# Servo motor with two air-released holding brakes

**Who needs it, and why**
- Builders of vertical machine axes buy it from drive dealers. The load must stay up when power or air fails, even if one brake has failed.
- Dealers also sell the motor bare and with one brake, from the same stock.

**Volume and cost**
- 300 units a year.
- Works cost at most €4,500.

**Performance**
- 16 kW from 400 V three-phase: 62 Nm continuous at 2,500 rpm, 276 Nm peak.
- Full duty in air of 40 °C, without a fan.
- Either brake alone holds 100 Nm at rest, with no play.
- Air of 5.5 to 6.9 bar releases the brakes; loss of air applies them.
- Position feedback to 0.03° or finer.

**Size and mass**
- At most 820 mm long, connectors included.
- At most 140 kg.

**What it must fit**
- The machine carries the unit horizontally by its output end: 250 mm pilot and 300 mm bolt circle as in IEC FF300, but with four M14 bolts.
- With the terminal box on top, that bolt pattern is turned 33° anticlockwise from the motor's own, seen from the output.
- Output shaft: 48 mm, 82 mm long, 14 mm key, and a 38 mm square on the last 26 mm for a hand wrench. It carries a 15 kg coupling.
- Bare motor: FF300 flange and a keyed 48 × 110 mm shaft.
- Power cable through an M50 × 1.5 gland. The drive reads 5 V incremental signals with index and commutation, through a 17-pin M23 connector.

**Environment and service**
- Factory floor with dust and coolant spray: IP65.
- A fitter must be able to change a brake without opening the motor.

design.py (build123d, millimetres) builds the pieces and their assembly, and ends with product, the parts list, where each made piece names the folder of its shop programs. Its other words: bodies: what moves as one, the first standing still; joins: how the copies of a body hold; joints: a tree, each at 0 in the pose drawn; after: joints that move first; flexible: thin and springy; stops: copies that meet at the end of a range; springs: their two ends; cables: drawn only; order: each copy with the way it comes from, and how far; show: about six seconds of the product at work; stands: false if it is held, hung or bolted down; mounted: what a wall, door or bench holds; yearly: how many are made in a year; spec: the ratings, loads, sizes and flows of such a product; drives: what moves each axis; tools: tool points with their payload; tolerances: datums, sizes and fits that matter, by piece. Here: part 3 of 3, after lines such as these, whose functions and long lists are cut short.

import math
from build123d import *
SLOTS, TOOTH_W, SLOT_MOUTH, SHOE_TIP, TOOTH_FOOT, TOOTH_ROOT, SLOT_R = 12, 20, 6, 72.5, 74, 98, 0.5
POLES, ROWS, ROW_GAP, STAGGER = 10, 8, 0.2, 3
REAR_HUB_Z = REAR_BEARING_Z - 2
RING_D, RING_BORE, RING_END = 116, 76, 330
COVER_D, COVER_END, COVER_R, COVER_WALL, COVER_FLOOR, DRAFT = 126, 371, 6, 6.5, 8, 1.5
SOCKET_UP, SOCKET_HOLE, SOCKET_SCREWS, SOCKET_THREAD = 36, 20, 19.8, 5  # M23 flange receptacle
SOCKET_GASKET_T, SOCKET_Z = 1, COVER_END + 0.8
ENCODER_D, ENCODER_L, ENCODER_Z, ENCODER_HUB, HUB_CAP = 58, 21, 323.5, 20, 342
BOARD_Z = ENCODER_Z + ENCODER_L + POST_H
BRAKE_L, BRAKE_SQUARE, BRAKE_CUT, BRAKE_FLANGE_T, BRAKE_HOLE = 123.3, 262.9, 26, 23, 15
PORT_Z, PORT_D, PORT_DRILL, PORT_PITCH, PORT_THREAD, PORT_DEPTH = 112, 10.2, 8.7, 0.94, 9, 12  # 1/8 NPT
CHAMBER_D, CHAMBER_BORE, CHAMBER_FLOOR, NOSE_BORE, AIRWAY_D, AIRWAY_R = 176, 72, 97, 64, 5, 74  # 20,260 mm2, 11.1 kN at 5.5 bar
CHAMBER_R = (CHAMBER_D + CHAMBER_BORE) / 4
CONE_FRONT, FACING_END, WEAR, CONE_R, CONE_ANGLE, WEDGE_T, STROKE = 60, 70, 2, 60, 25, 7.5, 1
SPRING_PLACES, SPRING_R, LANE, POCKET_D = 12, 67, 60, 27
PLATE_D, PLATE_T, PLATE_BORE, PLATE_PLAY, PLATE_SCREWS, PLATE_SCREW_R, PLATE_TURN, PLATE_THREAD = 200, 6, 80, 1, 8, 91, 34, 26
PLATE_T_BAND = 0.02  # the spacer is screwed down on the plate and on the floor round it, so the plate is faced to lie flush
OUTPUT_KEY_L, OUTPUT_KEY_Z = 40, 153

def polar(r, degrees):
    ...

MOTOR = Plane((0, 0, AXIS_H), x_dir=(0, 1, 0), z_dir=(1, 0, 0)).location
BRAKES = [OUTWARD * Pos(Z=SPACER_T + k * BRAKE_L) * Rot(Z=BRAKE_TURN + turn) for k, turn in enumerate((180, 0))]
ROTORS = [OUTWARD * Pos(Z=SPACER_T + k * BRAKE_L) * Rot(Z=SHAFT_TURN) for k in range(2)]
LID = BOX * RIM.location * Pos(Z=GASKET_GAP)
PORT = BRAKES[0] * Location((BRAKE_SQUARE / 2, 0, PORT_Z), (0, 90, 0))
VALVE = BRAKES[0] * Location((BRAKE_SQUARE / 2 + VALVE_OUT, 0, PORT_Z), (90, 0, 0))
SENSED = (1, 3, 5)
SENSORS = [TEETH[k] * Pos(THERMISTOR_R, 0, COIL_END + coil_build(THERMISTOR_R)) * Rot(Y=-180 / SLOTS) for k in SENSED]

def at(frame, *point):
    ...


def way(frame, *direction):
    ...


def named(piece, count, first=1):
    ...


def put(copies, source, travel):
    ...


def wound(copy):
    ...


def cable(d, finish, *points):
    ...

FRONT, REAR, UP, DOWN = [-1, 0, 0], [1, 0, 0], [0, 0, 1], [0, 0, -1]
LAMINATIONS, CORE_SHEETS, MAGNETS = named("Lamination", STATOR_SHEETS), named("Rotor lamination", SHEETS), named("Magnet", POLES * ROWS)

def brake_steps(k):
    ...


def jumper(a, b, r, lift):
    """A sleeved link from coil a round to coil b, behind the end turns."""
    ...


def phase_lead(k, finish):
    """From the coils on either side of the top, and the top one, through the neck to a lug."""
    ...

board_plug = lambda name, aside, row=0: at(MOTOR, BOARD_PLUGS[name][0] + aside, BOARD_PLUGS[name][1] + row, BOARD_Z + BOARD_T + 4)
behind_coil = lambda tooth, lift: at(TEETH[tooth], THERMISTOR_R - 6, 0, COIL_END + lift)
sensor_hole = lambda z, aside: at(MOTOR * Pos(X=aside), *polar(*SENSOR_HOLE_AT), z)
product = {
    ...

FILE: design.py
    "drives": [
        {"joint": "shaft", "by": ["Coil-1", "Magnet-1"], "rated": 62, "peak": 276, "speed": 15000, "brake": True},
        *[{"joint": f"brake {k}", "by": [f"Output housing-{k}", f"Piston-{k}"], "rated": 11140, "peak": 13980, "speed": 8} for k in (1, 2)],  # air only frees it, at 5.5 and 6.9 bar
    ],
    "tools": [{"on": "Brake rotor-2", "at": at(ROTORS[1], 0, 0, OUTPUT_KEY_Z), "payload_kg": 15}],  # the weight of a coupling; the working load is a torque
    # Supplies, all from the drive cabinet, which is left out:
    #   400 V three-phase, 43 A at stall, 130 A peak, fused and limited by the drive: through the box's entry to studs U, V and W, and by three 10 mm2 leads to the coils.
    #   Each terminal's lugs are clamped between two nuts, not on the block. Earth goes between the two washers of a stud that is screwed into the motor's housing;
    #   serrated washers bond the box and the lid to it.
    #   5 V, 0.25 A: by the signal socket and J2 to the encoder board, and by J1 to the optical module. A, B, Z, U, V and W go back through the board's RS-422 drivers.
    #   Three thermistors in series, 2.5 V at most: by J3 and J2 to the signal socket and the drive's trip input.
    #   Air, 5.5 to 6.9 bar: from one 24 V valve a brake to its port; brake 2's quick-exhaust valve comes with its hose.
    #   The stop button drops both valves and the drive's torque, and the springs apply the brakes. Each holds the motor's stall torque alone; its peak only speeds the load up and slows it.
    "cables": [
        *[phase_lead(k, finish) for k, finish in enumerate(("brown plastic", "black plastic", "grey plastic"))],
        *[jumper(a, a + 1, 92, 26) for a in range(0, SLOTS, 2)],
        *[jumper(a, b, r, lift) for a, b, r, lift in ((0, -5, 84, 34), (2, -3, 78, 40), (4, 11, 80, 46))],
        *[jumper(a, a + 2, 86, 30) for a in (6, 8)],
        *[cable(1.5, "white plastic", [at(SENSORS[k], 0, 0, 3), REAR], [behind_coil(SENSED[k] + 1, 22)], [at(SENSORS[k + 1], 0, 0, 3), FRONT]) for k in range(2)],
        *[cable(1.5, "white plastic", [at(sensor, 0, 0, 3), REAR], *[[behind_coil(tooth, 54)] for tooth in by], [sensor_hole(REAR_HUB_Z - 8, side), REAR], [sensor_hole(RING_END + 4, side), REAR],
                [at(MOTOR, 29 + side, 25 - side, BOARD_Z + 11)], [board_plug("J3", side), FRONT]) for sensor, by, side in ((SENSORS[0], (), 1), (SENSORS[2], (4, 3), -1))],
        *[cable(1, "grey plastic", [at(MOTOR, x, -math.sqrt(ENCODER_D ** 2 / 4 - x * x), BOARD_Z - 10), DOWN], [at(MOTOR, x, -37, BOARD_Z + 2), REAR], [at(MOTOR, x, -27, BOARD_Z + 13), UP],
                [board_plug("J1", k // 2 * 2 - 3, k % 2 * 2 - 1), FRONT]) for k, x in enumerate(range(-7, 8, 2))],
        *[cable(1, "grey plastic", [board_plug("J2", x), REAR], [at(MOTOR, x, 22, BOARD_Z + 11), UP], [at(MOTOR, x, 33, BOARD_Z), FRONT], [at(MOTOR, x, 41, RING_END + 5), UP],
                [at(MOTOR, x, 49, BOARD_Z - 6), REAR], [at(MOTOR, x, SOCKET_UP + 2, SOCKET_Z - COVER_FLOOR), REAR]) for x in range(-7, 8, 2)],
    ],
    "order": [
        {"group": "stator", "steps": [
            {"put": ["End insulator-1"]}, *[put(sheet, REAR, 5) for sheet in LAMINATIONS], put("End insulator-2", REAR, 5), put(named("Slot liner", SLOTS), REAR, 150),
            *[wound(coil) for coil in named("Coil", SLOTS)], put(named("Phase separator", SLOTS // 2), REAR, 170), put(named("Slot wedge", SLOTS), REAR, 160), put(named("Thermistor", 3), REAR, 20)]},
        {"put": ["Motor housing-1"]},
        put("@stator", FRONT, 200),
        {"group": "front shield", "steps": [{"put": ["Front shield-1"]}, put("Shaft seal-1", REAR, 50), put("Front O-ring-1", REAR, 25)]},
        {"group": "core", "steps": [
            {"put": ["Balance ring-1"]}, put(named("Core bolt", 5), FRONT, 150), *[put(sheet, REAR, 140) for sheet in CORE_SHEETS], put("Balance ring-2", REAR, 20), put(named("Core nut", 5), REAR, 15)]},

        {"group": "rotor", "steps": [
            {"put": ["Motor shaft-1"]}, put("@core", FRONT, 320),
            *[put(MAGNETS[k * ROWS + odd:(k + 1) * ROWS:2], way(MOTOR, *polar(1, 360 * k / POLES), 0), 20) for k in range(POLES) for odd in range(2)], wound("Rotor band-1"),
            put(["Rear bearing inner ring-1", "Rear bearing outer ring-1"], REAR, 60), put("Bearing retainer-1", FRONT, 170),
            put(["Front bearing inner ring-1", "Front bearing outer ring-1"], FRONT, 160), put("Shaft circlip-1", FRONT, 140),
            put("@front shield", FRONT, 160), put(named("Sealing washer", 4), FRONT, 30), put(named("Retainer screw", 4), FRONT, 60), put("Long half key-1", UP, 20)]},
        put("@rotor", FRONT, 330), put(named("Shield screw", 8), FRONT, 50),
        {"group": "rear shield", "steps": [
            {"put": ["Rear shield-1"]}, put("Rear O-ring-1", FRONT, 25), put("Cover O-ring-1", REAR, 20), put("Wave spring-1", FRONT, 35), put("Seat O-ring-1", FRONT, 25), put("Lead sleeve-1", REAR, 60)]},
        put("@rear shield", REAR, 60), put(named("Shield screw", 8, 9), REAR, 40),
        {"group": "encoder", "steps": [{"put": ["Encoder body-1", "Encoder hub-1"]}, put("Tether-1", FRONT, 25), put(named("Tether screw", 2), UP, 15), put(named("Tether screw", 2, 3), DOWN, 15)]},
        # The hub is turned until track U meets the magnets' back voltage, and then locked by its screw
        put("@encoder", REAR, 30), put("Encoder screw-1", REAR, 30), put(named("Tether screw", 4, 5), REAR, 40),
        put("Encoder board-1", REAR, 15), put(named("Board screw", 3), REAR, 15),
        {"group": "cover", "steps": [{"put": ["Encoder cover-1"]}, put("Socket gasket-1", REAR, 10), put("Signal socket-1", REAR, 15), put(named("Socket screw", 4), REAR, 30)]},
        put("@cover", REAR, 50), put(named("Cover screw", 4), REAR, 70),
        put("Earth stud-1", UP, 20), put("Neck gasket-1", UP, 60), put([*named("Neck washer", 4), "Stud washer-1"], UP, 60), put("Terminal box-1", UP, 60),
        put(named("Serrated washer", 4), UP, 110), put(named("Box screw", 4), UP, 110),
        {"group": "terminals", "steps": [{"put": ["Terminal block-1"]}, put(named("Terminal stud", 3), DOWN, 45), put(named("Terminal washer", 3), UP, 30), put(named("Terminal nut", 3), UP, 30)]},
        put("@terminals", UP, 70), put(named("Block screw", 2), UP, 70),
        put(named("Phase lug", 3), UP, 50), put(named("Terminal washer", 3, 4), UP, 50), put(named("Terminal nut", 3, 4), UP, 50),
        *[put(copy, UP, 80) for copy in ("Earth lock washer-1", "Earth nut-1", "Earth washer-1", "Earth washer-2", "Earth nut-2")],
        put("Lid gasket-1", way(LID, 0, 0, 1), 20), put("Lid-1", way(LID, 0, 0, 1), 30), put(named("Serrated washer", 3, 5), way(LID, 0, 0, 1), 20), put(named("Lid screw", 3), way(LID, 0, 0, 1), 40),
        *brake_steps(1), *brake_steps(2),
        put("Output key-1", way(ROTORS[1], 0, 1, 0), 20),
        put("Nipple-1", way(PORT, 0, 0, 1), 20), put("Exhaust valve-1", way(PORT, 0, 0, 1), 20), put("Push-in fitting-1", way(VALVE, 0, 0, 1), 20),
    ],
    "show": [
        {"move": {"brake 1": STROKE, "brake 2": STROKE}, "seconds": 0.6},
        {"move": {"shaft": 900}, "seconds": 2.8},
        {"move": {"shaft": 360}, "seconds": 2},
        {"move": {"brake 1": 0, "brake 2": 0}, "seconds": 0.6},
    ],
    "tolerances": {"Backing plate": {"datums": [[SPRING_R, 0, PLATE_T]], "features": [{"at": [SPRING_R, 0, 0], "place": PLATE_T_BAND}]}},
    "stands": False,
    "mounted": ["Output housing-2"],  # by its pilot and four corner holes, to the machine that it drives
    "spec": {
        "grams": 116000,  # an estimate: 57.5 kg of motor, 3 of spacer and about 28 for each iron brake
        "volts": 400, "watts": 16000,
        "mates": [["Output housing-2", "PCD 300"], ["Terminal box-1", "M50x1.5"]],
        "loads": [{"joint": "shaft", "newton_metres": 276}],
        "flows": [{"of": "air", "bar": 6.9, "in": at(brake, BRAKE_SQUARE / 2 - 12, 0, PORT_Z), "out": at(brake, 0, CHAMBER_R, CHAMBER_FLOOR - 1.5), "bore": 3} for brake in BRAKES],
    },
}
